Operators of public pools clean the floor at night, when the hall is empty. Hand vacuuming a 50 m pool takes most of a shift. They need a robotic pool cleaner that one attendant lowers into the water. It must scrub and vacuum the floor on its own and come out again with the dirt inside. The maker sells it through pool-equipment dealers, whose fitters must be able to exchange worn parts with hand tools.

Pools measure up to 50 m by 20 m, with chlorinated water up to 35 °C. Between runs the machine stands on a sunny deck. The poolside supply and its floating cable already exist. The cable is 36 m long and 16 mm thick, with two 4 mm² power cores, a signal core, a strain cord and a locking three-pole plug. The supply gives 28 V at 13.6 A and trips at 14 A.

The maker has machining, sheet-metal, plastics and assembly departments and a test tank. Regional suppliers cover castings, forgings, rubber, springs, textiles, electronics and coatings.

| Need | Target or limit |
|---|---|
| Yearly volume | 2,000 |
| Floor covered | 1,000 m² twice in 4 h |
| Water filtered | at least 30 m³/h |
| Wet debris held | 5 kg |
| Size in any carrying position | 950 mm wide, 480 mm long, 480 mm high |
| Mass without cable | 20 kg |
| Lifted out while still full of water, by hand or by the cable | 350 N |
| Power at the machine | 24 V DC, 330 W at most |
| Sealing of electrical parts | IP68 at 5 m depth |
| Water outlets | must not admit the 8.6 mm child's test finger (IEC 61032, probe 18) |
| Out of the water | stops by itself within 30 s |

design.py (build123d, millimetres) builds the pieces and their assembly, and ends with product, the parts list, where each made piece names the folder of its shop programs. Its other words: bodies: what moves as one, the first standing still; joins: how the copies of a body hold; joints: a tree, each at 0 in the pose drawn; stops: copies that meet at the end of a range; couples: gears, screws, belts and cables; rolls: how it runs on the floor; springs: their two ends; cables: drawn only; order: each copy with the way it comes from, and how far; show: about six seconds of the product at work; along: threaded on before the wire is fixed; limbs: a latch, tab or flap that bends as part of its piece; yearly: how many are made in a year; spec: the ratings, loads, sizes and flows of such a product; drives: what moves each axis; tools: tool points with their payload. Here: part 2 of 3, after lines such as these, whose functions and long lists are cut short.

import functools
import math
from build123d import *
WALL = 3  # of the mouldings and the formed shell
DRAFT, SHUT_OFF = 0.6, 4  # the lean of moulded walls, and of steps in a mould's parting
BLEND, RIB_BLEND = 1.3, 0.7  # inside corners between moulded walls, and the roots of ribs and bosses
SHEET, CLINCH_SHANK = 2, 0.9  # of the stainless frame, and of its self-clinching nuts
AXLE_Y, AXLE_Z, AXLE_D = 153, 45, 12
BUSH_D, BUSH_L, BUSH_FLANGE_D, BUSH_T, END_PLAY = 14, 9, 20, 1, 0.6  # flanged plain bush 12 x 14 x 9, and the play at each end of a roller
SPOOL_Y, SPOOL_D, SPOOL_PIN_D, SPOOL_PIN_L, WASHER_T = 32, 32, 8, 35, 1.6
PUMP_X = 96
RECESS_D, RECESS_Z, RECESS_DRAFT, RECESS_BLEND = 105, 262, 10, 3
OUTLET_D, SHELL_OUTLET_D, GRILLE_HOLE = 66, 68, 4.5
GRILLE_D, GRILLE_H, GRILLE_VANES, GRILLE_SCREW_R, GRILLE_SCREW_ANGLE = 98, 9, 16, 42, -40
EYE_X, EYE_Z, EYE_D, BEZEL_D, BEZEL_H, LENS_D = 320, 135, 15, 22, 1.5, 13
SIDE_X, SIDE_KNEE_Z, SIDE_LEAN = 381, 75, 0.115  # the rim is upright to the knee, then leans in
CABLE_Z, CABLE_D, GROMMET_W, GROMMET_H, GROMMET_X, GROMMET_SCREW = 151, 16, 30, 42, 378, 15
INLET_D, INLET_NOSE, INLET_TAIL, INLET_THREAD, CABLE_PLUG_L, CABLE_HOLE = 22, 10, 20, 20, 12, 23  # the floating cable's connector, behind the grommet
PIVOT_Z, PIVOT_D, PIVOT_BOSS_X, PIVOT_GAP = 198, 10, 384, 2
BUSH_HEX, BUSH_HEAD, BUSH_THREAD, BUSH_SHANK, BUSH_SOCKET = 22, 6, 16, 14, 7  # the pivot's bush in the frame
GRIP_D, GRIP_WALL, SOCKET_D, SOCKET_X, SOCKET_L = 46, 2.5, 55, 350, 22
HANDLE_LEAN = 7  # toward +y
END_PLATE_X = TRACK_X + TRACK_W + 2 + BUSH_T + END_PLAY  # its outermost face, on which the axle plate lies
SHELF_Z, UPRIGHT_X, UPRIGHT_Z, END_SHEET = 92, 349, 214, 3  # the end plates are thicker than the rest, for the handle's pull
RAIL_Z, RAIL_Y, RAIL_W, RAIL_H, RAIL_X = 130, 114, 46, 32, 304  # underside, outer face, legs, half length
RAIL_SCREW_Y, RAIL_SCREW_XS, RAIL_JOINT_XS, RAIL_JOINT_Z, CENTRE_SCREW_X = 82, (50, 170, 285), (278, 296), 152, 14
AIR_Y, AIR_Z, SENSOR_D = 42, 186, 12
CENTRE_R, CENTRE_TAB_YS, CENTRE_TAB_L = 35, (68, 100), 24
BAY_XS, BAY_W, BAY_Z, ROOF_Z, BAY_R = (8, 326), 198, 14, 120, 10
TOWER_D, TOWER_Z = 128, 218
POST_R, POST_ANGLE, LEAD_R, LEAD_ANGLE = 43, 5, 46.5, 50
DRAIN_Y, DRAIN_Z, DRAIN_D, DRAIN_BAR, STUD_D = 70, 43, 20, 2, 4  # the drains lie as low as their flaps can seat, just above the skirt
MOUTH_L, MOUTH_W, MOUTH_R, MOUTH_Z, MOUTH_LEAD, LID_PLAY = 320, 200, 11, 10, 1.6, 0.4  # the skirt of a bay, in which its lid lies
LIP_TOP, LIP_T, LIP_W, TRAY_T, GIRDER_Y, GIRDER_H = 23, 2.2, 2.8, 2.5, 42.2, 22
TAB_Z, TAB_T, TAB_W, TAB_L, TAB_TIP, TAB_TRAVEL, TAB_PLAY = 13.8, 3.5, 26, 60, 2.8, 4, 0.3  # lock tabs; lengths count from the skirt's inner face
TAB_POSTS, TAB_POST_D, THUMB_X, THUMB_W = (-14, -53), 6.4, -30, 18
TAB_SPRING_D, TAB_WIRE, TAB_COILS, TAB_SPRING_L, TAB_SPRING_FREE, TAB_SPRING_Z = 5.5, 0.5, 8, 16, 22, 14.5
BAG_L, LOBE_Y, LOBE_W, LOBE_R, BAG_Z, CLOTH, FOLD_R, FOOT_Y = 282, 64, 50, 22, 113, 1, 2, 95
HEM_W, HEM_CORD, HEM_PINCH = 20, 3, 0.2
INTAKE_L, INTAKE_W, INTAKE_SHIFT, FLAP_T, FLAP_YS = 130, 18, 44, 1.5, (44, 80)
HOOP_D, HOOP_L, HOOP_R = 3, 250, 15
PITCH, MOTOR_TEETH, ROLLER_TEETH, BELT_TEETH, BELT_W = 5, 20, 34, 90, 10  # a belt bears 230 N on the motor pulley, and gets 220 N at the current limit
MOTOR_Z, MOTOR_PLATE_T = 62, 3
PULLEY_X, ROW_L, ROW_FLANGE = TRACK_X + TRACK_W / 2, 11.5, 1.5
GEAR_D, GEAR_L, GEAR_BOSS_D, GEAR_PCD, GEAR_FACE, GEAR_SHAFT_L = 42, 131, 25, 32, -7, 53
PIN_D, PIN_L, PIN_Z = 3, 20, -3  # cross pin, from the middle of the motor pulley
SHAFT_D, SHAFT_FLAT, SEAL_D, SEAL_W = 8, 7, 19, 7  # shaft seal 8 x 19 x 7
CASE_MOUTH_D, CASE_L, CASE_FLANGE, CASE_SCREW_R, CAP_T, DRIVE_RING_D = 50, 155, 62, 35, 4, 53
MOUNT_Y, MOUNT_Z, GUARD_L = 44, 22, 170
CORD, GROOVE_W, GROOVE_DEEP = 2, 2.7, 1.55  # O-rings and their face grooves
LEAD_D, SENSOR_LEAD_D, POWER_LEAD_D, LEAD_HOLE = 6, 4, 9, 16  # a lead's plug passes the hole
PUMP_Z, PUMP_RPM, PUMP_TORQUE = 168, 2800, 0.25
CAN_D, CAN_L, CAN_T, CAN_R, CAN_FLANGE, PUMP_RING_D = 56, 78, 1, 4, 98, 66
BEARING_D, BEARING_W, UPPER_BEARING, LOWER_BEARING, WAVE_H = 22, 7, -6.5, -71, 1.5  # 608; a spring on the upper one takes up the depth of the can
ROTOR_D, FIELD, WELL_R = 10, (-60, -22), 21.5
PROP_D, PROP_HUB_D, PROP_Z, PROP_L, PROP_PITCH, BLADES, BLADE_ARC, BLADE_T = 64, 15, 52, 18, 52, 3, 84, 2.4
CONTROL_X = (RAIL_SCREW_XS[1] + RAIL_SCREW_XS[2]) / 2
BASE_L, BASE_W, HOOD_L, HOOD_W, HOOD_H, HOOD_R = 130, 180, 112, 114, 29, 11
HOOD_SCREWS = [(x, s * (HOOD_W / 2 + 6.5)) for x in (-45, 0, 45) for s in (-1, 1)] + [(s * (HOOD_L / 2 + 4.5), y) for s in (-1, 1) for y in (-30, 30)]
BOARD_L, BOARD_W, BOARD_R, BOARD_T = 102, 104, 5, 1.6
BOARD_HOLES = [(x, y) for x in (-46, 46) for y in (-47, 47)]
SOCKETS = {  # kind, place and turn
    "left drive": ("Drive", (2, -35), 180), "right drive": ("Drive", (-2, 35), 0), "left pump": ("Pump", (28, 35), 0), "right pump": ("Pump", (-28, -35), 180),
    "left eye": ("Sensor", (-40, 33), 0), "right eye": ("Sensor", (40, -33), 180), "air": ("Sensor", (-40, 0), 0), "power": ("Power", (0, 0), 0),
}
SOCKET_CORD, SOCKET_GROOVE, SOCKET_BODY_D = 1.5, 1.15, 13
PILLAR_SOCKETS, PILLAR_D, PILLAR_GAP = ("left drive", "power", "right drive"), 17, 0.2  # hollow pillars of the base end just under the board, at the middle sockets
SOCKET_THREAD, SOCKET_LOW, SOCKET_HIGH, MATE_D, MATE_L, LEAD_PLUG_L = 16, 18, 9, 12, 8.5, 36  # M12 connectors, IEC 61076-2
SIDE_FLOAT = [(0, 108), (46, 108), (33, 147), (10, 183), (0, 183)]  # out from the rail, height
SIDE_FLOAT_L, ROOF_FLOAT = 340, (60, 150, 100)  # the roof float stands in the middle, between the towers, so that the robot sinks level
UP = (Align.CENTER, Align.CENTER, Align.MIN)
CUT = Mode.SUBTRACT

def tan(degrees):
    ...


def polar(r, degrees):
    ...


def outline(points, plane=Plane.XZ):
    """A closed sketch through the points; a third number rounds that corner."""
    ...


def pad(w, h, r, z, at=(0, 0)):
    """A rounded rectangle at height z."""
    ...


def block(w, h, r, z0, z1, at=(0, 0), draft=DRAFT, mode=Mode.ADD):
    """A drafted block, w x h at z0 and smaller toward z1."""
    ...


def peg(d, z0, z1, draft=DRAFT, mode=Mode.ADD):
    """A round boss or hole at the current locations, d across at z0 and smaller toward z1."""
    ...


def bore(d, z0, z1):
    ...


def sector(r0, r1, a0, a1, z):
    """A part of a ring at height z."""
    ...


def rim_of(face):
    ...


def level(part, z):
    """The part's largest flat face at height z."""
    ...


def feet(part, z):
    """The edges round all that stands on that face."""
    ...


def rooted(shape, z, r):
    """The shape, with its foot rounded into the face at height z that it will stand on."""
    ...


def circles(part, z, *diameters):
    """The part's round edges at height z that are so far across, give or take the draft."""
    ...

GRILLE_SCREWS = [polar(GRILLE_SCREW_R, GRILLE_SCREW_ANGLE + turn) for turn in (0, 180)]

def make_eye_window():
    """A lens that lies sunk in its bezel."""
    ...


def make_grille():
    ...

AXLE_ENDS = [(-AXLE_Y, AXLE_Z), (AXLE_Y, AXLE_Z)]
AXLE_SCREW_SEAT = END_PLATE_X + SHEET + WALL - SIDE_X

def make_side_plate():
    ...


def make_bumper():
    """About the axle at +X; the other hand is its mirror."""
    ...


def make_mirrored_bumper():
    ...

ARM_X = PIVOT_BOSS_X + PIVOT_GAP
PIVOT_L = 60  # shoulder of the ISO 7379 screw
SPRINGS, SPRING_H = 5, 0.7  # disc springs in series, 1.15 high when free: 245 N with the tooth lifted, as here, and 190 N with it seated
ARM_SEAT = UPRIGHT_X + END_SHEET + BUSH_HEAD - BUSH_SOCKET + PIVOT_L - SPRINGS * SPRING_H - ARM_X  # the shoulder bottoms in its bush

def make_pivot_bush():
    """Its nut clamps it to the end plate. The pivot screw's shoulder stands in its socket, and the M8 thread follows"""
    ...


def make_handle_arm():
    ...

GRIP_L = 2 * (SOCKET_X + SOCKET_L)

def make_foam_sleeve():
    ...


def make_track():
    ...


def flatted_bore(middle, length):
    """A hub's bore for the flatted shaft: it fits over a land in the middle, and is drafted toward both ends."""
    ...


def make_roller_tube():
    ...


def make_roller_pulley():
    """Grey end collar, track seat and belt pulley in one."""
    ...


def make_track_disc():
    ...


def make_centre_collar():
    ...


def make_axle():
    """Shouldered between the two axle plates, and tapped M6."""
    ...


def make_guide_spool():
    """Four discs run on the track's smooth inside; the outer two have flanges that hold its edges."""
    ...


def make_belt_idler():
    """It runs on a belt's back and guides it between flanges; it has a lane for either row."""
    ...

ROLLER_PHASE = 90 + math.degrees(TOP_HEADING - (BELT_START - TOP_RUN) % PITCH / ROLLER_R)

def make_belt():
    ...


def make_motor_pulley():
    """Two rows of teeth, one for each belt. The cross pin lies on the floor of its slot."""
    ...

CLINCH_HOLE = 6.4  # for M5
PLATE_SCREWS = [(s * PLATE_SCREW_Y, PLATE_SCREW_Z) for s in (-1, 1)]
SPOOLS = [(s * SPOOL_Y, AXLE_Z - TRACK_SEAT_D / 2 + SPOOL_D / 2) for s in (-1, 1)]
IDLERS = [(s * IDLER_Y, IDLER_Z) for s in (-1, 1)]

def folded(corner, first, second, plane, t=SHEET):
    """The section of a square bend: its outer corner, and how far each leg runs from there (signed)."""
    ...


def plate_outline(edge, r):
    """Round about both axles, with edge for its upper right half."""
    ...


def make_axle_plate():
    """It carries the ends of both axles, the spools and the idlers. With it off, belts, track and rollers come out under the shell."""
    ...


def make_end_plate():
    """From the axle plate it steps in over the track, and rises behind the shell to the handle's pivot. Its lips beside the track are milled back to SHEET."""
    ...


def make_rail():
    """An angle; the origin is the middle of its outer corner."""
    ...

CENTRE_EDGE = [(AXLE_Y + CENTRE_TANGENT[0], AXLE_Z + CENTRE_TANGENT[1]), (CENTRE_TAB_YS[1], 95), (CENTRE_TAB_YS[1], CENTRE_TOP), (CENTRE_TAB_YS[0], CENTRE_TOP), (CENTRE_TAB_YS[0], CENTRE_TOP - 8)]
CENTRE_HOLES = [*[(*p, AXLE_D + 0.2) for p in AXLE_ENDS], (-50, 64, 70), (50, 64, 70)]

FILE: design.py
def make_centre_plate():
    """It stands between the bays and carries the middle of both axles."""
    with BuildPart() as plate:
        with BuildSketch(Plane.XY.offset(-SHEET / 2)):
            add(plate_outline(CENTRE_EDGE, CENTRE_R))
            for y, z, d in CENTRE_HOLES:
                with Locations((y, z)):
                    Circle(d / 2, mode=CUT)
        extrude(amount=SHEET)
        for s in (1, -1):
            extrude(folded((RAIL_Z, s * SHEET / 2), -2 * SHEET - 1, -s * CENTRE_TAB_L, Plane.YZ.offset(s * CENTRE_TAB_YS[0])), CENTRE_TAB_YS[1] - CENTRE_TAB_YS[0], dir=(s, 0, 0))
            with Locations(Pos(s * RAIL_SCREW_Y, RAIL_Z, -s * CENTRE_SCREW_X) * Rot(90, 0, 0)):
                bore(CLINCH_HOLE, -1, SHEET + 1)
    return plate.part


# ---------------------------------------------------------------- filter bays
# Bay and lid are drawn about the pump's axis, the bag about its own middle, all on the floor.

BAY_IN, BAY_OUT = (x - PUMP_X for x in BAY_XS)
BAG_MID, HEM_Z = (BAY_IN + BAY_OUT) / 2, LIP_TOP + CLOTH
SEAT_Z = HEM_Z - HEM_PINCH  # the bay's wall ends here, on the bag's hem
CHIMNEY_Z = RECESS_Z - WALL
POSTS = [polar(POST_R, POST_ANGLE + 90 * k) for k in range(4)]
LEADS = [polar(LEAD_R, LEAD_ANGLE + turn) for turn in (0, 180)]  # the drive's and the pump's
MOUNTS = [(y, z) for y in (-MOUNT_Y, MOUNT_Y) for z in (-MOUNT_Z, MOUNT_Z)]
DRAIN_STUDS = [(-8, 18), (8, 18)]


def bay_walls(wall, z):
    """x of the inner end, x of the outer end and half width at height z. The outer end is upright outside, for the drive."""
    lean = (z - BAY_Z) * tan(DRAFT)
    return BAY_IN + wall + lean, BAY_OUT - (0.8 * wall + lean * wall / WALL), BAY_W / 2 - wall - lean


def bay_body(wall=0, drop=0):
    """The bay as a solid, or with wall the room inside it."""
    r, chimney = TOWER_D / 2 - wall, OUTLET_D / 2 + WALL - wall
    with BuildPart() as body:
        rings = [(bay_walls(wall, z), z) for z in (BAY_Z - drop, ROOF_Z - wall)]
        loft([pad(x1 - x0, 2 * w, BAY_R - wall, z, ((x0 + x1) / 2, 0)) for (x0, x1, w), z in rings], ruled=True)
        fillet(rim_of(body.faces().sort_by(Axis.Z)[-1]), 7 - wall)
        revolve(outline([(0, ROOF_Z - 5), (r, ROOF_Z - 5), (r - 1.1, TOWER_Z - wall, 7 - wall), (chimney + 0.45, TOWER_Z - wall, 0.5 + wall), (chimney, CHIMNEY_Z), (0, CHIMNEY_Z)]), Axis.Z)
        fillet(feet(body, ROOF_Z - wall), BLEND + wall)
    return body.part


def drain_studs():
    return [Plane.YZ.location * Pos(s * DRAIN_Y + u, DRAIN_Z + v, BAY_OUT) for s in (1, -1) for u, v in DRAIN_STUDS]


LID_SIDES = [Pos(BAG_MID, 0) * Rot(0, 0, turn) for turn in (0, 180)]
LID_ENDS = [side * Pos(MOUTH_L / 2, 0) for side in LID_SIDES]  # on the skirt's inner face, X outward


def bay_mouth():
    """The room in the skirt, which locates the lid both ways; its rim is flared to lead the lid in."""
    rings = [(MOUTH_LEAD + 0.2, MOUTH_Z), (0.2, MOUTH_Z + 3), (0, SEAT_Z)]
    with BuildPart() as mouth:
        loft([pad(MOUTH_L + 2 * more, MOUTH_W + 2 * more, MOUTH_R + more, z, (BAG_MID, 0)) for more, z in rings], ruled=True)
        fillet(rim_of(level(mouth, SEAT_Z)), BLEND)
    return mouth.part


def make_filter_bay():
    with BuildPart() as bay:
        add(bay_body())
        block(MOUTH_L + 2 * WALL + 0.2, MOUTH_W + 2 * WALL + 0.2, MOUTH_R + WALL, MOUTH_Z, SEAT_Z + 2.6, (BAG_MID, 0))
        fillet(feet(bay, SEAT_Z + 2.6), BLEND)
        with Locations(*[(x - PUMP_X, s * RAIL_SCREW_Y) for x in RAIL_SCREW_XS for s in (1, -1)]):
            peg(9, ROOF_Z - 1, RAIL_Z)
        fillet(circles(bay, ROOF_Z, 9), RIB_BLEND)
        with Locations(*GRILLE_SCREWS):
            peg(8.8, TOWER_Z - 1, CHIMNEY_Z)
        with PolarLocations(OUTLET_D / 2 + 4, 2, GRILLE_SCREW_ANGLE):
            add(tie_rib())
        add(bay_body(WALL), mode=CUT)
        with Locations(*[(x - PUMP_X, s * RAIL_SCREW_Y) for x in RAIL_SCREW_XS for s in (1, -1)]):
            peg(3.3, RAIL_Z, ROOF_Z - WALL, mode=CUT)
        with Locations(*GRILLE_SCREWS):
            peg(2.8, CHIMNEY_Z, CHIMNEY_Z - 15, mode=CUT)
            peg(4.4, TOWER_Z - WALL, CHIMNEY_Z - 15, mode=CUT)
        with Locations(*POSTS):
            bore(5.3, TOWER_Z - WALL, TOWER_Z)
        with Locations(*LEADS):
            bore(LEAD_HOLE, TOWER_Z - WALL, TOWER_Z)
        with BuildSketch(Plane.YZ.offset(BAY_OUT)):  # the drive's window and screw holes, and two drains
            with Locations((0, MOTOR_Z)):
                RectangleRounded(CASE_FLANGE + 0.6, CASE_FLANGE + 0.6, 6.3)
                with Locations(*MOUNTS):
                    Circle(2.3)
            with Locations((-DRAIN_Y, DRAIN_Z), (DRAIN_Y, DRAIN_Z)):
                Circle(DRAIN_D / 2)
                Rectangle(DRAIN_BAR, DRAIN_D + 2, mode=CUT)  # crossed bars keep fingers out
                Rectangle(DRAIN_D + 2, DRAIN_BAR, mode=CUT)
        extrude(amount=-5, mode=CUT)
        with Locations(*drain_studs()):
            peg(STUD_D, 0, 4)
        add(bay_mouth(), mode=CUT)
        with Locations(*[place * Pos(0, 0, TAB_Z) for place in LID_ENDS]):  # slots for the lock tabs
            Box(3 * WALL, TAB_W + 2, TAB_T + 0.6, align=UP, mode=CUT)
    return bay.part


def tie_rib():
    with BuildPart() as rib:
        block(5, 5.6, 0, TOWER_Z - 1, CHIMNEY_Z)
    return rib.part


FLAP_HOLE = STUD_D - 0.3  # stretched over its stud
DRAIN_FLAP = [(s * (DRAIN_D / 2 + 5), y, 6) for s, y in ((-1, -15), (1, -15), (1, 25), (-1, 25))]


def flap(corners, studs):
    with BuildPart() as rubber:
        extrude(outline(corners, Plane.XY), FLAP_T)
        with Locations(*studs):
            bore(FLAP_HOLE, 0, FLAP_T)
    return rubber.part


def make_drain_flap():
    return flap(DRAIN_FLAP, DRAIN_STUDS)


FLAP_STUDS = [(x, FLAP_YS[0] + 5) for x in (-58, 0, 58)]
LID_L, LID_W, LID_R = (size - k * (LID_PLAY + CLOTH) for size, k in ((MOUTH_L, 2), (MOUTH_W, 2), (MOUTH_R, 1)))
LID_Z, LIP_UNDER, TAB_ROOF = BAY_Z - WALL, LIP_TOP - LIP_T, TAB_Z + TAB_T + 0.1
SPRING_X = -TAB_L - TAB_SPRING_L  # the wall on which a tab's spring stands
PEG_W, PEG_T, PEG_X = 3.4, 2, SPRING_X - 3
POCKET_X = PEG_X - TAB_TRAVEL - 1


def span(x0, x1, w, r, z0, z1, mode=Mode.ADD):
    """A drafted block on the X axis, from x0 to x1."""
    block(x1 - x0, w, r, z0, z1, ((x0 + x1) / 2, 0), mode=mode)


def make_lock_tab():
    """A fingertip in its window draws it back. Its tip is ramped, so that the lid snaps in."""
    top, flank = TAB_Z + TAB_T, TAB_W / 2
    with BuildPart() as tab:
        span(-TAB_L, TAB_TIP, TAB_W, 2, TAB_Z, top)
        fillet(rim_of(level(tab, top)), RIB_BLEND)
        extrude(outline([(TAB_TIP, TAB_Z + 0.6), (TAB_TIP, top), (0.6, top)]), flank, both=True, mode=CUT)
        block(THUMB_W, THUMB_W, 3, top, TAB_Z, (THUMB_X, 0), mode=CUT)
        span(THUMB_X - THUMB_W / 2 - 2.4, THUMB_X - THUMB_W / 2, TAB_W - 4, 1, TAB_Z, LID_Z)  # thumb rib
        span(-TAB_L, 2 - TAB_L, 10, 0.8, TAB_Z, LID_Z + 0.5)  # the spring's seat
        span(PEG_X, 1 - TAB_L, PEG_W, 0.8, TAB_Z, TAB_Z + PEG_T)  # and its guide
        with BuildSketch(Plane.XY.offset(TAB_Z)):
            with Locations(*[(x + TAB_TRAVEL / 2, 0) for x in TAB_POSTS]):
                SlotCenterToCenter(TAB_TRAVEL - TAB_PLAY, TAB_POST_D + TAB_PLAY)
        extrude(amount=TAB_T, taper=-DRAFT, mode=CUT)
    return tab.part


def make_tab_spring():
    return ring(TAB_SPRING_D - 2 * TAB_WIRE, TAB_SPRING_D, 0, TAB_SPRING_L)


def tab_pocket(wall=0):
    """The room for a lock tab in the lid's underside, or with wall the hump over it."""
    with BuildPart() as pocket:
        span(POCKET_X - wall, -LID_PLAY - CLOTH - LIP_W - 1 if wall else 3, TAB_W + 2 * (TAB_PLAY + wall), 1 + wall, LID_Z, TAB_ROOF + wall)
        if not wall:
            fillet(rim_of(level(pocket, TAB_ROOF)), RIB_BLEND)
    return pocket.part


def tab_fittings():
    """The posts that keep a tab and end its travel, and the forked wall for its spring."""
    with BuildPart() as fittings:
        with Locations(*[(x, 0) for x in TAB_POSTS]):
            peg(TAB_POST_D, TAB_ROOF, TAB_Z - 0.2)
            peg(TAB_POST_D, TAB_ROOF, LIP_TOP - 1)
        span(SPRING_X - 2, SPRING_X, TAB_W + 2, 0, TAB_ROOF, LID_Z)
        span(SPRING_X - 3, SPRING_X + 1, PEG_W + 0.6, 0, LID_Z, TAB_Z + PEG_T + 0.3, CUT)
    return fittings.part


def girder():
    """It stands in a pocket of the bag, and runs out low under the hem."""
    low, length = LIP_TOP - 0.5, LID_L - 2 * LIP_W - TRAY_T
    with BuildPart() as rib:
        block(length, 2.1, 0, BAY_Z, BAY_Z + GIRDER_H)
        for s in (1, -1):
            extrude(outline([(s * length, low), (s * (BAG_L / 2 - 5), low), (s * (BAG_L / 2 - 45), BAY_Z + GIRDER_H), (s * length, BAY_Z + GIRDER_H)]), 2, both=True, mode=CUT)
    return rooted(rib.part, BAY_Z, RIB_BLEND)


def lid_rib():
    with BuildPart() as rib:
        block(1.8, 2 * GIRDER_Y, 0, BAY_Z, BAY_Z + 6)
    return rooted(rib.part, BAY_Z, RIB_BLEND)


def tray(wall=0):
    """The lid below its lip, or with wall the room inside it."""
    inset = LIP_W + wall
    with BuildPart() as body:
        block(LID_L - 2 * inset, LID_W - 2 * inset, LID_R - inset, LIP_TOP, BAY_Z if wall else LID_Z, (BAG_MID, 0), 1)
        if wall:
            fillet(rim_of(level(body, BAY_Z)), BLEND)
    return body.part


def make_bottom_lid():
    """A tray. The bag's hem goes over its lip, with the cord underneath, and the lip pinches the hem against the bay."""
    with BuildPart() as lid:
        block(LID_L, LID_W, LID_R, LIP_UNDER, LIP_TOP, (BAG_MID, 0))
        fillet(rim_of(lid.faces().sort_by(Axis.Z)[-1]), 1.5)
        add(tray())
        fillet(feet(lid, LIP_UNDER), BLEND)
        add(tray(TRAY_T), mode=CUT)
        with Locations(*LID_ENDS):
            add(rooted(tab_pocket(TRAY_T), BAY_Z, BLEND))
            add(tab_pocket(), mode=CUT)
            add(tab_fittings())
            with Locations(*[(x, 0) for x in TAB_POSTS]):
                peg(2.3, TAB_Z - 0.2, LIP_TOP - 2.6, mode=CUT)
        with Locations(*[(BAG_MID + x, 0) for x in (-50, 0, 50)]):
            add(lid_rib())
        with Locations(*LID_SIDES):
            with Locations((0, GIRDER_Y)):
                add(girder())
            with Locations((INTAKE_SHIFT, LOBE_Y + 1, LID_Z)):
                add(intake_slot(), mode=CUT)
            with Locations(*[(INTAKE_SHIFT + x, y) for x, y in FLAP_STUDS]):
                peg(STUD_D, BAY_Z, BAY_Z + 5)
            with Locations((-HOOP_L / 2, LOBE_Y), (HOOP_L / 2, LOBE_Y)):
                peg(7.6, BAY_Z, BAY_Z + 12)
                peg(HOOP_D + 0.4, BAY_Z + 12, BAY_Z, mode=CUT)
    return lid.part


def intake_slot():
    with BuildPart() as slot:
        block(INTAKE_L + 2, INTAKE_W + 2, 5, 0, WALL, draft=20)
    return slot.part


INTAKE_FLAP = [(s * (INTAKE_L / 2 + 5), FLAP_YS[k], 3) for s, k in ((-1, 0), (1, 0), (1, 1), (-1, 1))]


def make_intake_flap():
    return flap(INTAKE_FLAP, FLAP_STUDS)


HOOP_H = BAG_Z - CLOTH - HOOP_D / 2 - BAY_Z


def make_bag_hoop():
    with BuildPart() as hoop:
        with BuildLine(Plane.XZ) as path:
            FilletPolyline((-HOOP_L / 2, 0), (-HOOP_L / 2, HOOP_H), (HOOP_L / 2, HOOP_H), (HOOP_L / 2, 0), radius=HOOP_R)
        with BuildSketch():
            with Locations((-HOOP_L / 2, 0)):
                Circle(HOOP_D / 2)
        sweep(path=path.line)
    return hoop.part


def bag_side(inside):
    """The outer face of the cloth from one foot to the other, or its inner one: (y, z, radius of the fold)."""
    t = CLOTH * inside
    near, far, low, top = LOBE_Y - LOBE_W / 2 + t, LOBE_Y + LOBE_W / 2 - t, HEM_Z + CLOTH - t, BAG_Z - t
    half = [(FOOT_Y, low), (far, low, FOLD_R + t), (far, top, LOBE_R - t), (near, top, LOBE_R - t), (near, low, FOLD_R + t)]
    return half + [(-y, *rest) for y, *rest in half[::-1]]


def make_filter_bag():
    """One flat panel, laid over the two hoops; between them it lies low under the drive and the pump."""
    with BuildPart() as bag:
        extrude(outline(bag_side(False) + bag_side(True)[::-1], Plane.YZ), BAG_L / 2, both=True)
    return bag.part


GUSSET = [(s * (LOBE_W / 2 - CLOTH), *rest) for s, *rest in ((-1, HEM_Z, 0.5), (1, HEM_Z, 0.5), (1, BAG_Z - CLOTH, LOBE_R - CLOTH), (-1, BAG_Z - CLOTH, LOBE_R - CLOTH))]


def make_bag_gusset():
    """It is sewn into the end of a pocket."""
    with BuildPart() as gusset:
        extrude(outline(GUSSET, Plane.XY), CLOTH)
    return gusset.part


def make_bag_hem():
    """Elastic tape with a corded edge, sewn to a ring. With the lid in, the cord can't pass between lip and skirt."""
    length, width, cord_z = LID_L + 2 * CLOTH, LID_W + 2 * CLOTH, LIP_UNDER - HEM_CORD / 2
    with BuildPart() as hem:
        block(length, width, LID_R + CLOTH, cord_z - 0.8, HEM_Z, draft=0)
        fillet(rim_of(hem.faces().sort_by(Axis.Z)[-1]), 1.5 + CLOTH)
        add(lip_room(), mode=CUT)
        block(length - 2 * HEM_W, width - 2 * HEM_W, 2, LIP_TOP, HEM_Z, draft=0, mode=CUT)
        with BuildSketch(Plane.XZ):
            with Locations((LID_L / 2 - HEM_CORD / 2 + 0.2, cord_z)):
                Circle(HEM_CORD / 2)
        sweep(path=pad(LID_L - HEM_CORD + 0.4, LID_W - HEM_CORD + 0.4, LID_R - HEM_CORD / 2 + 0.2, cord_z).wire())
    return hem.part


def lip_room():
    with BuildPart() as room:
        block(LID_L, LID_W, LID_R, LID_Z, LIP_TOP, draft=0)
        fillet(rim_of(room.faces().sort_by(Axis.Z)[-1]), 1.5)
    return room.part


# ---------------------------------------------------------------- drives
# Drawn about the motor's axis, Z outward from the bay's end wall.

CASE_SCREWS = [polar(CASE_SCREW_R, 45 + 90 * k) for k in range(4)]
GEAR_SCREWS = [polar(GEAR_PCD / 2, 45 + 90 * k) for k in range(4)]
PLATE_PINS = [(-18, 0), (18, 0)]
WELL_D_POT, POT_L = 10, 7


def face_groove(d, z, way):
    """The section of the groove for an O-ring of bore d."""
    r = (d + CORD) / 2
    return outline([(r - GROOVE_W / 2, z), (r + GROOVE_W / 2, z), (r + GROOVE_W / 2, z + way * GROOVE_DEEP), (r - GROOVE_W / 2, z + way * GROOVE_DEEP)])


def case_room():
    mouth, r = CASE_MOUTH_D / 2, GEAR_D / 2
    return outline([(0, 0), (mouth + 0.5, 0), (mouth + 0.05, -0.5), (mouth - 0.05, GEAR_FACE), (r + 2.2, GEAR_FACE), (r + 0.7, 2.5 - CASE_L, 2), (0, 2.5 - CASE_L)])


def make_drive_case():
    mouth, r = CASE_MOUTH_D / 2 + 2.5, GEAR_D / 2 + 2.5
    with BuildPart() as case:
        revolve(outline([(0, 0), (mouth, 0), (mouth - 0.1, GEAR_FACE - 1), (r + 2.2, GEAR_FACE - 5), (r + 0.7, -CASE_L, 4.5), (0, -CASE_L)]), Axis.Z)
        block(CASE_FLANGE, CASE_FLANGE, 6, 0, -WALL)
        with Locations(*CASE_SCREWS):
            peg(7.6, -1, -12)
            peg(2.8, 0, -12, mode=CUT)
        peg(WELL_D_POT + 4.4, -CASE_L + 1, -CASE_L - POT_L)  # well for the potted lead
        revolve(case_room(), Axis.Z, mode=CUT)
        peg(WELL_D_POT, -CASE_L - POT_L, -CASE_L, mode=CUT)
        bore(LEAD_D + 0.4, -CASE_L, -CASE_L + 3)
    return case.part


DRIVE_SEAL_Z = BEARING_W + 2
BEARING_SEAT_D, BEARING_SLIP_D = BEARING_D - 0.05, BEARING_D + 0.03  # bored after moulding


def bearing_and_seal_seats(z, d=BEARING_SEAT_D, room=0):
    """A 608 bearing goes in from below at z, with room for a spring, and the shaft seal from above; a web lies between them."""
    seal = z + room + DRIVE_SEAL_Z
    bore(d, z, z + BEARING_W + room)
    peg(BEARING_D + 0.8, z, z + 0.6, 35, CUT)
    bore(16, z, seal)
    bore(SEAL_D, seal, seal + SEAL_W + 0.3)
    peg(SEAL_D + 0.8, seal + SEAL_W + 0.3, seal + SEAL_W - 0.3, 35, CUT)


def make_drive_cap():
    plate = GEAR_FACE + MOTOR_PLATE_T + 0.3
    with BuildPart() as cap:
        block(2 * MOUNT_Y + 14, CASE_FLANGE + 6, 8, 0, CAP_T, draft=1)
        r = CASE_MOUTH_D / 2 - 0.1
        revolve(outline([(r - 2.5, 0), (r, 0), (r - 0.1, plate + 0.5), (r - 0.6, plate), (r - 2.4, plate)]), Axis.Z)  # pilot; it stops short of the motor plate, so that the O-ring closes
        for spot in PLATE_PINS:  # they take the motor's torque
            block(4.4, 10, 1.5, 0, plate, spot)
            with Locations(spot):
                peg(4, plate, GEAR_FACE + 0.2)
        peg(BEARING_D + 5.4, CAP_T, DRIVE_SEAL_Z)
        peg(SEAL_D + 6, DRIVE_SEAL_Z, DRIVE_SEAL_Z + SEAL_W + 0.3)
        bearing_and_seal_seats(0)
        revolve(face_groove(DRIVE_RING_D, 0, 1), Axis.Z, mode=CUT)
        with Locations(*CASE_SCREWS):
            bore(3.9, 0, CAP_T)
        with Locations(*MOUNTS):
            bore(4.6, 0, CAP_T)
    return cap.part


MOTOR_PLATE_D = CASE_MOUTH_D - 0.4
MOTOR_PLATE_HOLES = [(0, 0, GEAR_BOSS_D + 0.1), *[(*p, 4.3) for p in GEAR_SCREWS], *[(*p, 4.2) for p in PLATE_PINS]]


def make_motor_plate():
    with BuildPart() as plate:
        with BuildSketch():
            Circle(MOTOR_PLATE_D / 2)
            for x, y, d in MOTOR_PLATE_HOLES:
                with Locations((x, y)):
                    Circle(d / 2, mode=CUT)
        extrude(amount=MOTOR_PLATE_T)
    return plate.part


FILLER = (GEAR_FACE - 116, GEAR_FACE - 4)


def make_gap_filler():
    """It leads the motor's heat to the case's wall and so to the water: 1 K/W, 36 K at the rated torque."""
    with BuildPart() as paste:
        revolve(case_room(), Axis.Z)
        peg(CASE_MOUTH_D, *FILLER, 0, Mode.INTERSECT)
        bore(GEAR_D, *FILLER)
    return paste.part


GUARD_WALL, GUARD_MID, GUARD_PITCH = 2, -92, 10.5
GUARD_FACE = Plane((0, 0, bay_walls(WALL, MOTOR_Z)[1] - BAY_OUT), z_dir=(0, tan(DRAFT), 1))  # the bay's drafted wall


def guard_body(wall=0):
    with BuildPart() as body:
        loft([pad(71 - 2 * wall, 69 - 2 * wall, 9 - wall, 0), pad(60 - 2 * wall, 63 - 2 * wall, 12 - wall, wall - GUARD_L)], ruled=True)
        fillet(rim_of(body.faces().sort_by(Axis.Z)[0]), 6 - wall)
    return body.part


def make_motor_guard():
    with BuildPart() as guard:
        add(guard_body())
        block(2 * MOUNT_Y + 14, 2 * MOUNT_Z + 14, 6, 0, -5.6)
        with Locations(*MOUNTS):
            peg(8.6, -5, -16)
            peg(3.3, 0, -16, mode=CUT)
        add(guard_body(GUARD_WALL), mode=CUT)
        bore(18, -GUARD_L, -GUARD_L + GUARD_WALL)
        with BuildSketch(Plane.YZ.offset(-50)):
            with Locations((0, GUARD_MID)):
                with GridLocations(GUARD_PITCH, GUARD_PITCH, 4, 13):
                    Rectangle(7.5, 7.5)
        extrude(amount=100, mode=CUT)
        split(bisect_by=GUARD_FACE, keep=Keep.BOTTOM)
    return guard.part


def make_gear_motor():
    with BuildPart() as motor:
        r = GEAR_D / 2
        side = [(0, -8), (SHAFT_D / 2 + 0.1, -8), (SHAFT_D / 2 + 0.1, 2.5), (GEAR_BOSS_D / 2, 2.5), (GEAR_BOSS_D / 2, 0), (r, 0), (r, -50), (r - 0.5, -50), (r - 0.5, -51), (r - 0.1, -51), (r - 0.1, -117, 1), (19, -117), (19, -GEAR_L), (0, -GEAR_L)]
        revolve(outline(side), Axis.Z)  # gearbox, motor and encoder
        block(15, 5, 0, -GEAR_L, -GEAR_L - 4.5, draft=0)  # six-way plug
        with Locations(*GEAR_SCREWS):
            bore(4, -8, 0)
    return motor.part


GEAR_TAP, GEAR_SHAFT_PLAY = 11, 0.02  # the shaft is ground to f7, and the bearing in the cap slides over it


def make_gear_shaft():
    with BuildPart() as shaft:
        peg(SHAFT_D - GEAR_SHAFT_PLAY, -7.8, GEAR_SHAFT_L, 0)
        bore(4, GEAR_SHAFT_L - GEAR_TAP, GEAR_SHAFT_L)
        with Locations(Pos(0, 0, PULLEY_X + PIN_Z - BAY_XS[1] - GEAR_FACE) * Rot(0, 90, 0)):
            bore(PIN_D, -SHAFT_D, SHAFT_D)
    return shaft.part


# ---------------------------------------------------------------- pumps

POST_TOP = TOWER_Z - WALL - PUMP_Z
CORNERS = [polar(POST_R, 45 + 90 * k) for k in range(4)]  # the posts, before the pump is turned into place
SEAL_Z, WELL_TOP = UPPER_BEARING + WAVE_H + DRIVE_SEAL_Z, CAP_T + POT_L
WELL_AT, CAN_HOLE, BRACKET_TOP = (0, -WELL_R), 5.3, LOWER_BEARING + BEARING_W


def can_side(out):
    """The can's inner face, or with out its outer one, from the axis to the flange's edge."""
    return [(0, -CAN_L - out), (CAN_D / 2 + out, -CAN_L - out, CAN_R + out), (CAN_D / 2 + out, -out, CAN_R - out), (CAN_FLANGE / 2, -out)]


def make_pump_can():
    with BuildPart() as can:
        revolve(outline(can_side(0) + can_side(CAN_T)[::-1]), Axis.Z)
        with Locations(*CORNERS):
            bore(CAN_HOLE, -CAN_T, 0)
    return can.part


def make_pump_cap():
    r = CAN_D / 2 - 0.1
    with BuildPart() as cap:
        peg(CAN_FLANGE, 0, CAP_T, 1)
        revolve(outline([(r - 2.4, 0), (r, 0), (r - 0.1, -6.5), (r - 0.6, -7), (r - 2.3, -7)]), Axis.Z)  # pilot
        peg(BEARING_D + 5.4, 0, UPPER_BEARING)
        fillet(circles(cap, 0, 2 * r, 2 * r - 4.8, BEARING_D + 5.4), BLEND)
        peg(SEAL_D + 6.4, CAP_T, SEAL_Z + SEAL_W + 0.3)
        with Locations(WELL_AT):  # well for the potted lead
            peg(WELL_D_POT + 4, CAP_T, WELL_TOP)
        with Locations(*CORNERS):
            peg(10, CAP_T, POST_TOP)
        fillet(feet(cap, CAP_T), RIB_BLEND)
        with Locations(*CORNERS):
            for z in (0, POST_TOP):
                peg(4.1, z, POST_TOP / 2, mode=CUT)
        with Locations(WELL_AT):
            peg(WELL_D_POT, WELL_TOP, CAP_T, mode=CUT)
            bore(LEAD_D + 0.4, -BLEND, CAP_T)
        bearing_and_seal_seats(UPPER_BEARING, BEARING_SLIP_D, WAVE_H)
        revolve(face_groove(PUMP_RING_D, 0, 1), Axis.Z, mode=CUT)
    return cap.part


def make_bearing_bracket():
    """It is bonded into the can, stands between its floor and the field ring, and holds the lower bearing."""
    r, top, seat = CAN_D / 2 - 0.08, BRACKET_TOP, BEARING_SEAT_D / 2
    side = [(seat + 0.4, top), (r, top), (r, top - 3), (r - 0.1, top - 8.5), (r - 0.6, top - 9), (r - 2.3, top - 9), (r - 2.4, top - 2.5), (seat + 2.7, top - 2.5), (seat + 2.5, -CAN_L), (seat - 0.1, -CAN_L), (seat - 0.2, LOWER_BEARING - 2), (8.5, LOWER_BEARING - 2), (8.5, LOWER_BEARING), (seat, LOWER_BEARING), (seat, top - 0.5)]
    with BuildPart() as bracket:
        revolve(outline(side), Axis.Z)
        with PolarLocations(19.5, 4):  # the oil passes
            bore(6, top - 3, top)
    return bracket.part


SHAFT_TOP, SHAFT_TAP, ROTOR_SEAT_D = PROP_Z + PROP_L - 0.3, 11, ROTOR_D + 0.02

def make_pump_shaft():
    r, big, low = SHAFT_D / 2, ROTOR_SEAT_D / 2, BRACKET_TOP
    side = [(0, LOWER_BEARING), (r - 0.5, LOWER_BEARING), (r, LOWER_BEARING + 0.5), (r, low), (big - 0.3, low), (big, low + 0.3), (big, UPPER_BEARING - 0.3), (big - 0.3, UPPER_BEARING), (r, UPPER_BEARING), (r, SHAFT_TOP - 0.5), (r - 0.5, SHAFT_TOP), (2, SHAFT_TOP), (2, SHAFT_TOP - SHAFT_TAP), (1.65, SHAFT_TOP - SHAFT_TAP), (1.65, SHAFT_TOP - SHAFT_TAP - 3), (0, SHAFT_TOP - SHAFT_TAP - 4)]
    with BuildPart() as shaft:
        revolve(outline(side), Axis.Z)
        with Locations((SHAFT_FLAT, 0, PROP_Z)):  # flat for the propeller
            Box(SHAFT_D, SHAFT_D, PROP_L, align=UP, mode=CUT)
    return shaft.part


def make_field_ring():
    with BuildPart() as field:
        peg(CAN_D - 0.1, BRACKET_TOP, FIELD[1], 0)  # its steel sleeve stands on the bearing bracket
        bore(CAN_D - 6, BRACKET_TOP, FIELD[0])
        bore(41, *FIELD)
        with Locations((0, 0, FIELD[0])):  # gaps between the two magnets
            Box(CAN_D - 6, 10, FIELD[1] - FIELD[0], align=UP, mode=CUT)
        revolve(outline([(24, FIELD[1]), (CAN_D / 2 - 0.5, FIELD[1]), (CAN_D / 2 - 0.5, -15), (10, -15), (10, -16.5), (24, -16.5)]), Axis.Z)  # brush plate
        with Locations((0, -16.2, -15), (0, 16.2, -15)):
            Box(7, 14, 6, align=UP)
    return field.part


def make_armature():
    r = ROTOR_D / 2
    with BuildPart() as armature:
        revolve(outline([(r, FIELD[0] - 3), (17, FIELD[0] - 3, 2), (17, FIELD[0] + 1), (20, FIELD[0] + 1), (20, FIELD[1] - 1), (17, FIELD[1] - 1), (17, FIELD[1] + 3, 2), (9, FIELD[1] + 3), (9, -8), (r, -8)]), Axis.Z)
        with Locations((0, 0, FIELD[0] + 1)):
            with PolarLocations(20, 12):
                Box(4, 1.6, FIELD[1] - FIELD[0] - 2, align=UP, mode=CUT)
    return armature.part


BLADE_Z = (PROP_L - BLADE_ARC * PROP_PITCH / 360) / 2  # the blade's middle at its low edge


def screw_sheet(below, above, r=PROP_D / 2 + 4):
    """What lies between two left-handed screw surfaces, below and above the blade's middle one."""
    back, on = below * 360 / PROP_PITCH, above * 360 / PROP_PITCH
    start = -40 - back
    return Solid.extrude_linear_with_rotation(sector(SHAFT_D / 2 + 1, r, -start - back, on - start, BLADE_Z + start * PROP_PITCH / 360).face(), (0, 0, 0), (0, 0, PROP_PITCH / 2 + below + above), -180 - back - on)


def under_blade(r):
    """What lies under a blade's middle, out to r. It widens downward, also from both edges of the blade."""
    with BuildPart() as room:
        peg(2 * r, 0, PROP_L, SHUT_OFF)
        bore(SHAFT_D + 4, 0, PROP_L)
        for angle, z, way in ((0, BLADE_Z, 1), (-BLADE_ARC, PROP_L - BLADE_Z, -1)):
            split(bisect_by=Plane((0, 0, z), z_dir=(*polar(1, angle + 90 * way), tan(SHUT_OFF))), keep=Keep.BOTTOM)
        add(screw_sheet(PROP_L, 0), mode=Mode.INTERSECT)
    return room.part


def blade():
    with BuildPart() as root:  # under the blade the hub is drafted the other way
        peg(PROP_HUB_D + 0.8, PROP_L, 0)
        add(under_blade(PROP_HUB_D), mode=Mode.INTERSECT)
    with BuildPart() as one:
        with BuildSketch(Plane.XY.offset(-2)) as plan:
            add(sector(SHAFT_D / 2 + 2, PROP_D / 2, -BLADE_ARC, 0, 0))
            fillet(plan.vertices().sort_by_distance((0, 0, 0))[2:], 7)
        extrude(amount=PROP_L + 4)
        add(screw_sheet(BLADE_T / 2, BLADE_T / 2), mode=Mode.INTERSECT)
        add(root.part)
    return one.part


def make_propeller():
    with BuildPart() as propeller:
        peg(PROP_HUB_D, 0, PROP_L)
        chamfer(rim_of(propeller.faces().sort_by(Axis.Z)[-1]), 1)
        with PolarLocations(0, BLADES):
            add(blade())
        flatted_bore(PROP_L / 2, PROP_L)
    return propeller.part


# ---------------------------------------------------------------- controller and floats

RING_L, RING_W = HOOD_L - 1, HOOD_W - 1  # middle line of the hood's O-ring
BOARD_TOP = HOOD_H - WALL - SOCKET_LOW  # the board hangs in the hood, on its sockets and four posts
SOCKET_SPOTS = {name: Pos(*spot) * Rot(0, 0, turn) for name, (_, spot, turn) in SOCKETS.items()}
SOCKET_PINS = {  # their places, and the size of their holes in the board
    "Drive": ([*[polar(2.75, 180 + 360 * k / 7) for k in range(-2, 5)], (0, 0)], 1),
    "Pump": ([polar(2.9, 135 - 90 * k) for k in range(4)], 1.5),
    "Sensor": ([polar(2.5, 135 + 90 * k) for k in range(3)], 1.2),
    "Power": ([(-2.4, 2), (2.4, 2), (2.4, -2), (-2.4, -2), (0, 4.6)], 1.7),
}


def make_controller_base():
    """Under water, hood and base bear on each other through the middle sockets and the pillars, and the board stays flat."""
    top = CAP_T + BOARD_TOP - BOARD_T - PILLAR_GAP
    with BuildPart() as base:
        block(BASE_L, BASE_W, 8, 0, CAP_T, draft=1)
        with Locations(*[SOCKET_SPOTS[name] for name in PILLAR_SOCKETS]):
            peg(PILLAR_D, CAP_T, top)
            peg(SOCKET_BODY_D, top, CAP_T, mode=CUT)
        fillet(circles(base, CAP_T, PILLAR_D, SOCKET_BODY_D), RIB_BLEND)
        with Locations(*HOOD_SCREWS):
            peg(7.6, 0, -7)
            peg(2.8, CAP_T, -7, mode=CUT)
        with Locations(*[(x - CONTROL_X, s * RAIL_SCREW_Y) for x in RAIL_SCREW_XS[1:] for s in (1, -1)]):
            bore(4.8, 0, CAP_T)
        with BuildSketch(Plane.XY.offset(CAP_T)):
            RectangleRounded(RING_L + GROOVE_W, RING_W + GROOVE_W, HOOD_R + GROOVE_W / 2)
            RectangleRounded(RING_L - GROOVE_W, RING_W - GROOVE_W, HOOD_R - GROOVE_W / 2, mode=CUT)
        extrude(amount=-GROOVE_DEEP, mode=CUT)
    return base.part


def hood_body(wall=0):
    with BuildPart() as body:
        block(HOOD_L - 2 * wall, HOOD_W - 2 * wall, HOOD_R - wall, 0, HOOD_H - wall)
        fillet(rim_of(body.faces().sort_by(Axis.Z)[-1]), 4.5 - wall)
    return body.part


def make_controller_hood():
    with BuildPart() as hood:
        add(hood_body())
        block(BASE_L, HOOD_W + 24, 8, 0, WALL, draft=0)
        fillet(feet(hood, WALL), 1)  # it stays clear of the screws' heads
        add(hood_body(WALL), mode=CUT)
        with Locations(*HOOD_SCREWS):
            bore(3.9, 0, WALL)
        with Locations(*BOARD_HOLES):
            peg(6.4, HOOD_H - WALL, BOARD_TOP)
            peg(2.3, BOARD_TOP, BOARD_TOP + 9, mode=CUT)
        fillet(feet(hood, HOOD_H - WALL), RIB_BLEND)
        with Locations(*SOCKET_SPOTS.values()):
            bore(SOCKET_THREAD + 0.3, HOOD_H - WALL, HOOD_H)
    return hood.part


def make_control_board():
    with BuildPart() as board:
        extrude(pad(BOARD_L, BOARD_W, BOARD_R, 0), BOARD_T)
        with Locations(*BOARD_HOLES):
            bore(3.2, 0, BOARD_T)
        for name, (kind, _, _) in SOCKETS.items():
            pins, hole = SOCKET_PINS[kind]
            with Locations(*[SOCKET_SPOTS[name] * Pos(*pin) for pin in pins]):
                bore(hole, 0, BOARD_T)
    return board.part


def make_side_float():
    with BuildPart() as foam:
        extrude(outline(SIDE_FLOAT, Plane.YZ.offset(-SIDE_FLOAT_L / 2)), SIDE_FLOAT_L, dir=(1, 0, 0))
    return foam.part


def make_roof_float():
    with BuildPart() as foam:
        Box(*ROOF_FLOAT, align=UP)
    return foam.part


GRIP_FLOAT_D, GRIP_FLOAT_L = GRIP_D - 2 * GRIP_WALL + 0.5, GRIP_L - 2


def make_handle_float():
    with BuildPart() as foam:
        Cylinder(GRIP_FLOAT_D / 2, GRIP_FLOAT_L)
    return foam.part


# ---------------------------------------------------------------- standard parts


def ring(d, out, z0, z1):
    with BuildPart() as part:
        peg(out, z0, z1, 0)
        bore(d, z0, z1)
    return part.part


def hexagon(across, z):
    with BuildSketch(Plane.XY.offset(z)) as sketch:
        RegularPolygon(across / 2, 6, major_radius=False)
    return sketch.sketch


def pan_screw(d, length, head, high, point):
    """Pan head with a cross recess; a thread-forming one has a point."""
    tip = [(0.1 * d, -length), (d / 2, 0.8 * d - length)] if point else [(0.39 * d, -length), (d / 2, 0.12 * d - length)]
    with BuildPart() as screw:
        revolve(outline([(0, -length), *tip, (d / 2, 0), (head / 2, 0), (head / 2, high, 0.55 * high), (0, high)]), Axis.Z)
        with Locations(Pos(0, 0, high), Pos(0, 0, high) * Rot(0, 0, 90)):
            Box(0.5 * head, 0.11 * head, 1.1 * high, mode=CUT)
    return screw.part


def tapping_screw(d, length):
    return pan_screw(d, length, 1.9 * d, 0.83 * d, True)


def flanged_screw(d, length, flange):
    with BuildPart() as screw:
        add(tapping_screw(d, length))
        peg(flange, 0, 0.7, 0)
    return screw.part


def button_screw(d, length):
    head, high, key = {4: (7.6, 2.2, 2.5), 5: (9.5, 2.75, 3), 6: (10.5, 3.3, 4)}[d]
    with BuildPart() as screw:
        with BuildSketch(Plane.XZ):
            with BuildLine():
                Polyline((0.25 * head, high), (0, high), (0, -length), (0.4 * d, -length), (d / 2, 0.1 * d - length), (d / 2, 0), (head / 2, 0), (head / 2, 0.15 * high))
                RadiusArc((head / 2, 0.15 * high), (0.25 * head, high), -0.5 * head)
            make_face()
        revolve(axis=Axis.Z)
        extrude(hexagon(key, high), -0.6 * high, mode=CUT)
    return screw.part


def shoulder_screw(d, length, thread, thread_l, head, high):
    """ISO 7379; the origin is under its head."""
    with BuildPart() as screw:
        r = d / 2 - 0.02
        revolve(outline([(0, -length - thread_l), (thread / 2 - 0.6, -length - thread_l), (thread / 2, 0.6 - length - thread_l), (thread / 2, -length), (r, -length), (r, 0), (head / 2, 0), (head / 2, high, 1.5), (0, high)]), Axis.Z)
        extrude(hexagon(d / 2, high), -0.6 * high, mode=CUT)
    return screw.part


def nut(d, across, high):
    with BuildPart() as part:
        extrude(hexagon(across, 0), high)
        bore(d, 0, high)
    return part.part


def lock_nut():
    with BuildPart() as part:
        extrude(hexagon(10, 0), 5.2)
        peg(9.4, 5.2, 7, 20)
        bore(6, 0, 7)
    return part.part


def clinch_nut(d, out, high):
    with BuildPart() as part:
        peg(out, 0, high, 0)
        peg(CLINCH_HOLE, -CLINCH_SHANK, 0, 0)
        bore(d, -CLINCH_SHANK, high)
    return part.part


def o_ring(d, cord=CORD):
    with BuildPart() as part:
        Torus((d + cord) / 2, cord / 2)
    return part.part


def make_hood_ring():
    with BuildPart() as part:
        with BuildSketch(Plane.XZ):
            with Locations((RING_L / 2, 0)):
                Circle(CORD / 2)
        sweep(path=pad(RING_L, RING_W, HOOD_R, 0).wire())
    return part.part


def make_shaft_seal():
    """Two sprung lips."""
    r, out = SHAFT_D / 2, SEAL_D / 2
    side = [(r + 1.2, 0), (out - 0.4, 0), (out, 0.6), (out, SEAL_W - 0.6), (out - 0.4, SEAL_W), (out - 1.5, SEAL_W), (out - 1.5, 2), (r + 2.2, 2), (r + 2.4, SEAL_W - 0.5), (r + 1.4, SEAL_W - 0.5), (r, 5), (r + 1.1, 2.2), (r, 0.7)]
    with BuildPart() as seal:
        revolve(outline(side), Axis.Z)
    return seal.part


def make_bush():
    with BuildPart() as bush:
        revolve(outline([(AXLE_D / 2, BUSH_T), (BUSH_FLANGE_D / 2, BUSH_T), (BUSH_FLANGE_D / 2, 0), (BUSH_D / 2, 0), (BUSH_D / 2, BUSH_T - BUSH_L + 0.8), (BUSH_D / 2 - 0.45, BUSH_T - BUSH_L), (AXLE_D / 2, BUSH_T - BUSH_L)]), Axis.Z)
    return bush.part


def make_disc_spring():
    with BuildPart() as disc:
        revolve(outline([(10, 0), (10, 0.5), (5.1, SPRING_H), (5.1, SPRING_H - 0.5)]), Axis.Z)
    return disc.part


def make_flap_clip():
    """Push-on washer; its sprung rim bites into the stud."""
    r = STUD_D / 2 - 0.07
    with BuildPart() as clip:
        revolve(outline([(4.5, 0), (4.5, 0.25), (3.4, 0.25), (r, 1.2), (r, 0.9), (3.3, 0)]), Axis.Z)
    return clip.part


def make_wave_spring():
    """Bowed washer as fitted, 2.5 high when free."""
    r, t = BEARING_D / 2 - 0.25, 0.25
    with BuildPart() as spring:
        with BuildSketch(Plane.XZ):
            with BuildLine():
                for lift in (0, t):
                    ThreePointArc((-r, lift), (0, WAVE_H - t + lift), (r, lift))
                for s in (1, -1):
                    Line((s * r, 0), (s * r, t))
            make_face()
        extrude(amount=r + 1, both=True)
        peg(2 * r - 0.02, -1, WAVE_H + 1, 0, Mode.INTERSECT)
        bore(16.5, -1, WAVE_H + 1)
    return spring.part


def make_drive_pin():
    with BuildPart() as pin:
        peg(PIN_D, 0, PIN_L, 0)
    return pin.part


def lead_socket(kind):
    """It is soldered to the board and fitted from the rear; its flange, with the groove for an O-ring, lies on the wall at z = 0."""
    pins, hole = SOCKET_PINS[kind]
    with BuildPart() as socket:
        peg(SOCKET_BODY_D, -SOCKET_LOW, -2.5, 0)
        with Locations(*pins):
            peg(hole - 0.2, -SOCKET_LOW - BOARD_T - 1, -SOCKET_LOW, 0)
        peg(22, -2.5, 0, 0)
        bore(SOCKET_THREAD + 4, -SOCKET_GROOVE, 0)
        peg(SOCKET_THREAD, -SOCKET_GROOVE, SOCKET_HIGH, 0)
        bore(MATE_D, SOCKET_HIGH - MATE_L - 0.5, SOCKET_HIGH)
    return socket.part


def lead_plug(lead):
    """It is moulded onto its lead and keyed; its ring bears on the socket at z = 0."""
    r = max(14.5, lead + 8) / 2
    with BuildPart() as plug:
        revolve(outline([(0, -MATE_L), (MATE_D / 2, -MATE_L), (MATE_D / 2, 0), (r, 0), (r, 9), (r - 0.8, 9), (r - 0.8, 24), (lead / 2 + 1.2, LEAD_PLUG_L), (0, LEAD_PLUG_L)]), Axis.Z)
        bore(lead, LEAD_PLUG_L - 10, LEAD_PLUG_L)
    return plug.part


def make_cable_inlet():
    """A bulkhead socket with a potted tail; its flange bears on the end plate at z = 0."""
    with BuildPart() as inlet:
        peg(INLET_D, 6 - INLET_TAIL, 0, 0)
        peg(15, -INLET_TAIL, 6 - INLET_TAIL, 0)
        extrude(hexagon(27, 0), 3)
        peg(25, 3, INLET_NOSE, 0)
        bore(INLET_THREAD, 0, INLET_NOSE)
        bore(POWER_LEAD_D, -INLET_TAIL, 8 - INLET_TAIL)
    return inlet.part


def make_cable_plug():
    """It is moulded onto the floating cable and its strain cord. Its sleeve bears on the inlet at z = 0, and is turned by a slotted key."""
    with BuildPart() as plug:
        peg(INLET_THREAD, 1 - INLET_NOSE, 0, 0)
        peg(INLET_D, 0, CABLE_PLUG_L, 0)
        bore(CABLE_D, 0, CABLE_PLUG_L)
        with Locations(Pos(0, 0, CABLE_PLUG_L), Pos(0, 0, CABLE_PLUG_L) * Rot(0, 0, 90)):
            Box(INLET_D + 1, 3, 5, mode=CUT)
    return plug.part


def make_lead_grommet():
    with BuildPart() as grommet:
        r = LEAD_HOLE / 2
        revolve(outline([(LEAD_D / 2, 2), (r + 1.5, 2, 0.8), (r + 1.5, 0), (r, 0), (r, -WALL), (r + 1.5, -WALL), (r + 1.5, -WALL - 2, 0.8), (LEAD_D / 2, -WALL - 2)]), Axis.Z)
    return grommet.part


def make_potting():
    with BuildPart() as resin:
        peg(WELL_D_POT, 0, -POT_L)
        bore(LEAD_D, -POT_L, 0)
    return resin.part


SENSOR_TAIL = 14


def sensor(nose, head):
    """A potted M12 barrel; its collar bears on the plate at z = 0."""
    with BuildPart() as part:
        peg(SENSOR_D, -SENSOR_TAIL, 0, 0)
        extrude(hexagon(17, 0), 3)
        peg(head, 3, nose, 0)
    return part.part


def make_air_sensor():
    with BuildPart() as part:
        add(sensor(4, 12))
        with Locations((-3, 0), (3, 0)):  # electrodes
            peg(2, 4, 8, 0)
    return part.part


# ---------------------------------------------------------------- places

HALVES = LEFT, RIGHT = Rot(0, 0, 180), Rot()
FLIP = Rot(180, 0, 0)


def end(x, y=0, z=0):
    """A place with X along y, Y up and Z outward."""
    return Pos(x, y, z) * Plane.YZ.location


def both(*places):
    return [half * place for half in HALVES for place in places]


def on(places, *spots):
    """Each spot, a location or a point, on each of the places."""
    return [place * (spot if isinstance(spot, Location) else Pos(*spot)) for place in places for spot in spots]


def up(z):
    return Pos(0, 0, z)


ROLLERS = both(end(0, -AXLE_Y, AXLE_Z) * Rot(0, 0, 180 - ROLLER_PHASE), end(0, AXLE_Y, AXLE_Z) * Rot(0, 0, ROLLER_PHASE))
ROW_Z = (BELT_W + ROW_FLANGE) / 2 + 0.25
BELTS = both(*[end(PULLEY_X + s * ROW_Z, 0, MOTOR_Z) * Rot(0, 90 - s * 90, 0) for s in (-1, 1)])
ENDS = both(end(END_PLATE_X))
SPOOL_PINS, IDLER_PINS, PLATE_JOINTS = on(ENDS, *SPOOLS), on(ENDS, *IDLERS), on(ENDS, *PLATE_SCREWS)
RAILS = both(Pos(0, RAIL_Y, RAIL_Z))
RAIL_JOINTS = both(*[Pos(s * x, RAIL_Y, RAIL_JOINT_Z) * Rot(-90, 0, 0) for x in RAIL_JOINT_XS for s in (1, -1)])
CENTRE_JOINTS = both(Pos(-CENTRE_SCREW_X, RAIL_SCREW_Y, RAIL_Z))
BAY_JOINTS = [(s * x, y, RAIL_Z + SHEET) for s, xs in ((-1, RAIL_SCREW_XS[:1]), (1, RAIL_SCREW_XS)) for x in xs for y in (-RAIL_SCREW_Y, RAIL_SCREW_Y)]
BAYS = both(Pos(PUMP_X, 0, 0))
LID_HALVES, TABS, BAGS = on(BAYS, *LID_SIDES), on(BAYS, *LID_ENDS), on(BAYS, (BAG_MID, 0, 0))
GUSSETS = on(LID_HALVES, *[end(BAG_L / 2 - CLOTH, y) for y in (-LOBE_Y, LOBE_Y)])
INTAKES = on(LID_HALVES, (INTAKE_SHIFT, 0, BAY_Z))
DRAINS = both(end(BAY_XS[1], -DRAIN_Y, DRAIN_Z), end(BAY_XS[1], DRAIN_Y, DRAIN_Z))
DRIVES = both(end(BAY_XS[1], 0, MOTOR_Z))
PUMP_TURN = POST_ANGLE - 45
PUMPS = on(BAYS, up(PUMP_Z) * Rot(0, 0, PUMP_TURN))
PUMP_BEARINGS = on(PUMPS, up(LOWER_BEARING), up(UPPER_BEARING))
CONTROLLER = Pos(-CONTROL_X, 0, RAIL_Z + SHEET)
HOOD = CONTROLLER * up(CAP_T)
BOARD = HOOD * up(BOARD_TOP - BOARD_T)
SOCKET_SEATS = {name: HOOD * spot * up(HOOD_H - WALL) for name, spot in SOCKET_SPOTS.items()}
DRIVE_SOCKETS, PUMP_SOCKETS, SENSOR_SOCKETS = ([seat for name, seat in SOCKET_SEATS.items() if SOCKETS[name][0] == kind] for kind in ("Drive", "Pump", "Sensor"))
INLET = LEFT * end(UPRIGHT_X + END_SHEET, 0, CABLE_Z)
EYES = both(Pos(EYE_X, -RAIL_Y - END_SHEET, EYE_Z) * Rot(90, 0, 0))
AIR = LEFT * end(UPRIGHT_X + END_SHEET, AIR_Y, AIR_Z)
SIDES = both(end(SIDE_X))
AXLE_JOINTS = on(SIDES, *[(*p, AXLE_SCREW_SEAT) for p in AXLE_ENDS])
HANDLE = up(PIVOT_Z) * Rot(-HANDLE_LEAN, 0, 0)
ARMS = [HANDLE * place for place in both(end(ARM_X) * Rot(0, 0, 90))]
PIVOTS = both(end(0, 0, PIVOT_Z))
SPRING_SEATS = on(PIVOTS, up(ARM_X + ARM_SEAT))

if __name__ == "__main__":
    end_plate, axle_plate, rail, axle = make_end_plate(), make_axle_plate(), make_rail(), make_axle()
    side_plate, bumper, mirrored_bumper, arm, grille, window = make_side_plate(), make_bumper(), make_mirrored_bumper(), make_handle_arm(), make_grille(), make_eye_window()
    tube, sleeve, pulley, disc, collar, bush = make_roller_tube(), make_foam_sleeve(), make_roller_pulley(), make_track_disc(), make_centre_collar(), make_bush()
    track, belt, spool, idler, motor_pulley = make_track(), make_belt(), make_guide_spool(), make_belt_idler(), make_motor_pulley()
    bay, lid, tab, tab_spring, intake_flap, drain_flap = make_filter_bay(), make_bottom_lid(), make_lock_tab(), make_tab_spring(), make_intake_flap(), make_drain_flap()
    bag, gusset, hem, hoop = make_filter_bag(), make_bag_gusset(), make_bag_hem(), make_bag_hoop()
    case, drive_cap, motor_plate, guard, gear_motor, gear_shaft = make_drive_case(), make_drive_cap(), make_motor_plate(), make_motor_guard(), make_gear_motor(), make_gear_shaft()
    can, pump_cap, bracket, pump_shaft, field, armature, propeller = make_pump_can(), make_pump_cap(), make_bearing_bracket(), make_pump_shaft(), make_field_ring(), make_armature(), make_propeller()
    seal, potting, filler, lead_grommet, flap_clip, side_float = make_shaft_seal(), make_potting(), make_gap_filler(), make_lead_grommet(), make_flap_clip(), make_side_float()
    inner_ring, outer_ring, drive_ring, pump_ring = ring(SHAFT_D, 12.5, 0, BEARING_W), ring(13.1, BEARING_D, 0, BEARING_W), o_ring(DRIVE_RING_D), o_ring(PUMP_RING_D)
    pan_m4, m4x10, m5x6, m5x8, m5x35, m6x16 = pan_screw(4, 10, 8, 3.1, False), *(button_screw(*size) for size in ((4, 10), (5, 6), (5, 8), (5, 35), (6, 16)))
    st29, st35x13, st35x19, st42x13, st42x19, st48x16 = (tapping_screw(*size) for size in ((2.9, 9.5), (3.5, 13), (3.5, 19), (4.2, 13), (4.2, 19), (4.8, 16)))
    clinch_m5, spool_nut, sensor_nut, large_washer, tab_screw = clinch_nut(5, 8.7, 2), lock_nut(), nut(SENSOR_D, 18, 6), ring(4.3, 12, 0, 1), flanged_screw(2.9, 6.5, 9)
    spool_pin, pivot = shoulder_screw(SPOOL_PIN_D, SPOOL_PIN_L, 6, 11, 13, 5.5), shoulder_screw(PIVOT_D, PIVOT_L, 8, 13, 16, 7)
    pivot_bush, pivot_nut = make_pivot_bush(), nut(BUSH_THREAD, 24, 8)
    m6_washer, disc_spring, wave_spring, drive_pin = ring(6.4, 12, 0, WASHER_T), make_disc_spring(), make_wave_spring(), make_drive_pin()
    drive_socket, pump_socket, sensor_socket, power_socket = map(lead_socket, SOCKET_PINS)
    socket_ring, socket_nut, motor_plug, sensor_plug, eye = o_ring(SOCKET_THREAD, SOCKET_CORD), nut(SOCKET_THREAD, 19, 3), lead_plug(LEAD_D), lead_plug(SENSOR_LEAD_D), sensor(28, 14)
    assembly = Compound(children=[
        end(0) * make_centre_plate(),  # Centre plate-1
        *[p * rail for p in RAILS],  # Rail
        *[p * end_plate for p in ENDS],  # End plate
        *[p * axle_plate for p in ENDS],  # Axle plate
        *[p * clinch_m5 for p in on(PLATE_JOINTS, up(-SHEET) * FLIP)],  # Plate nut
        *[p * m5x6 for p in on(PLATE_JOINTS, up(SHEET))],  # Plate screw
        *[p * clinch_m5 for p in on(CENTRE_JOINTS, up(-SHEET) * FLIP)],  # Centre nut
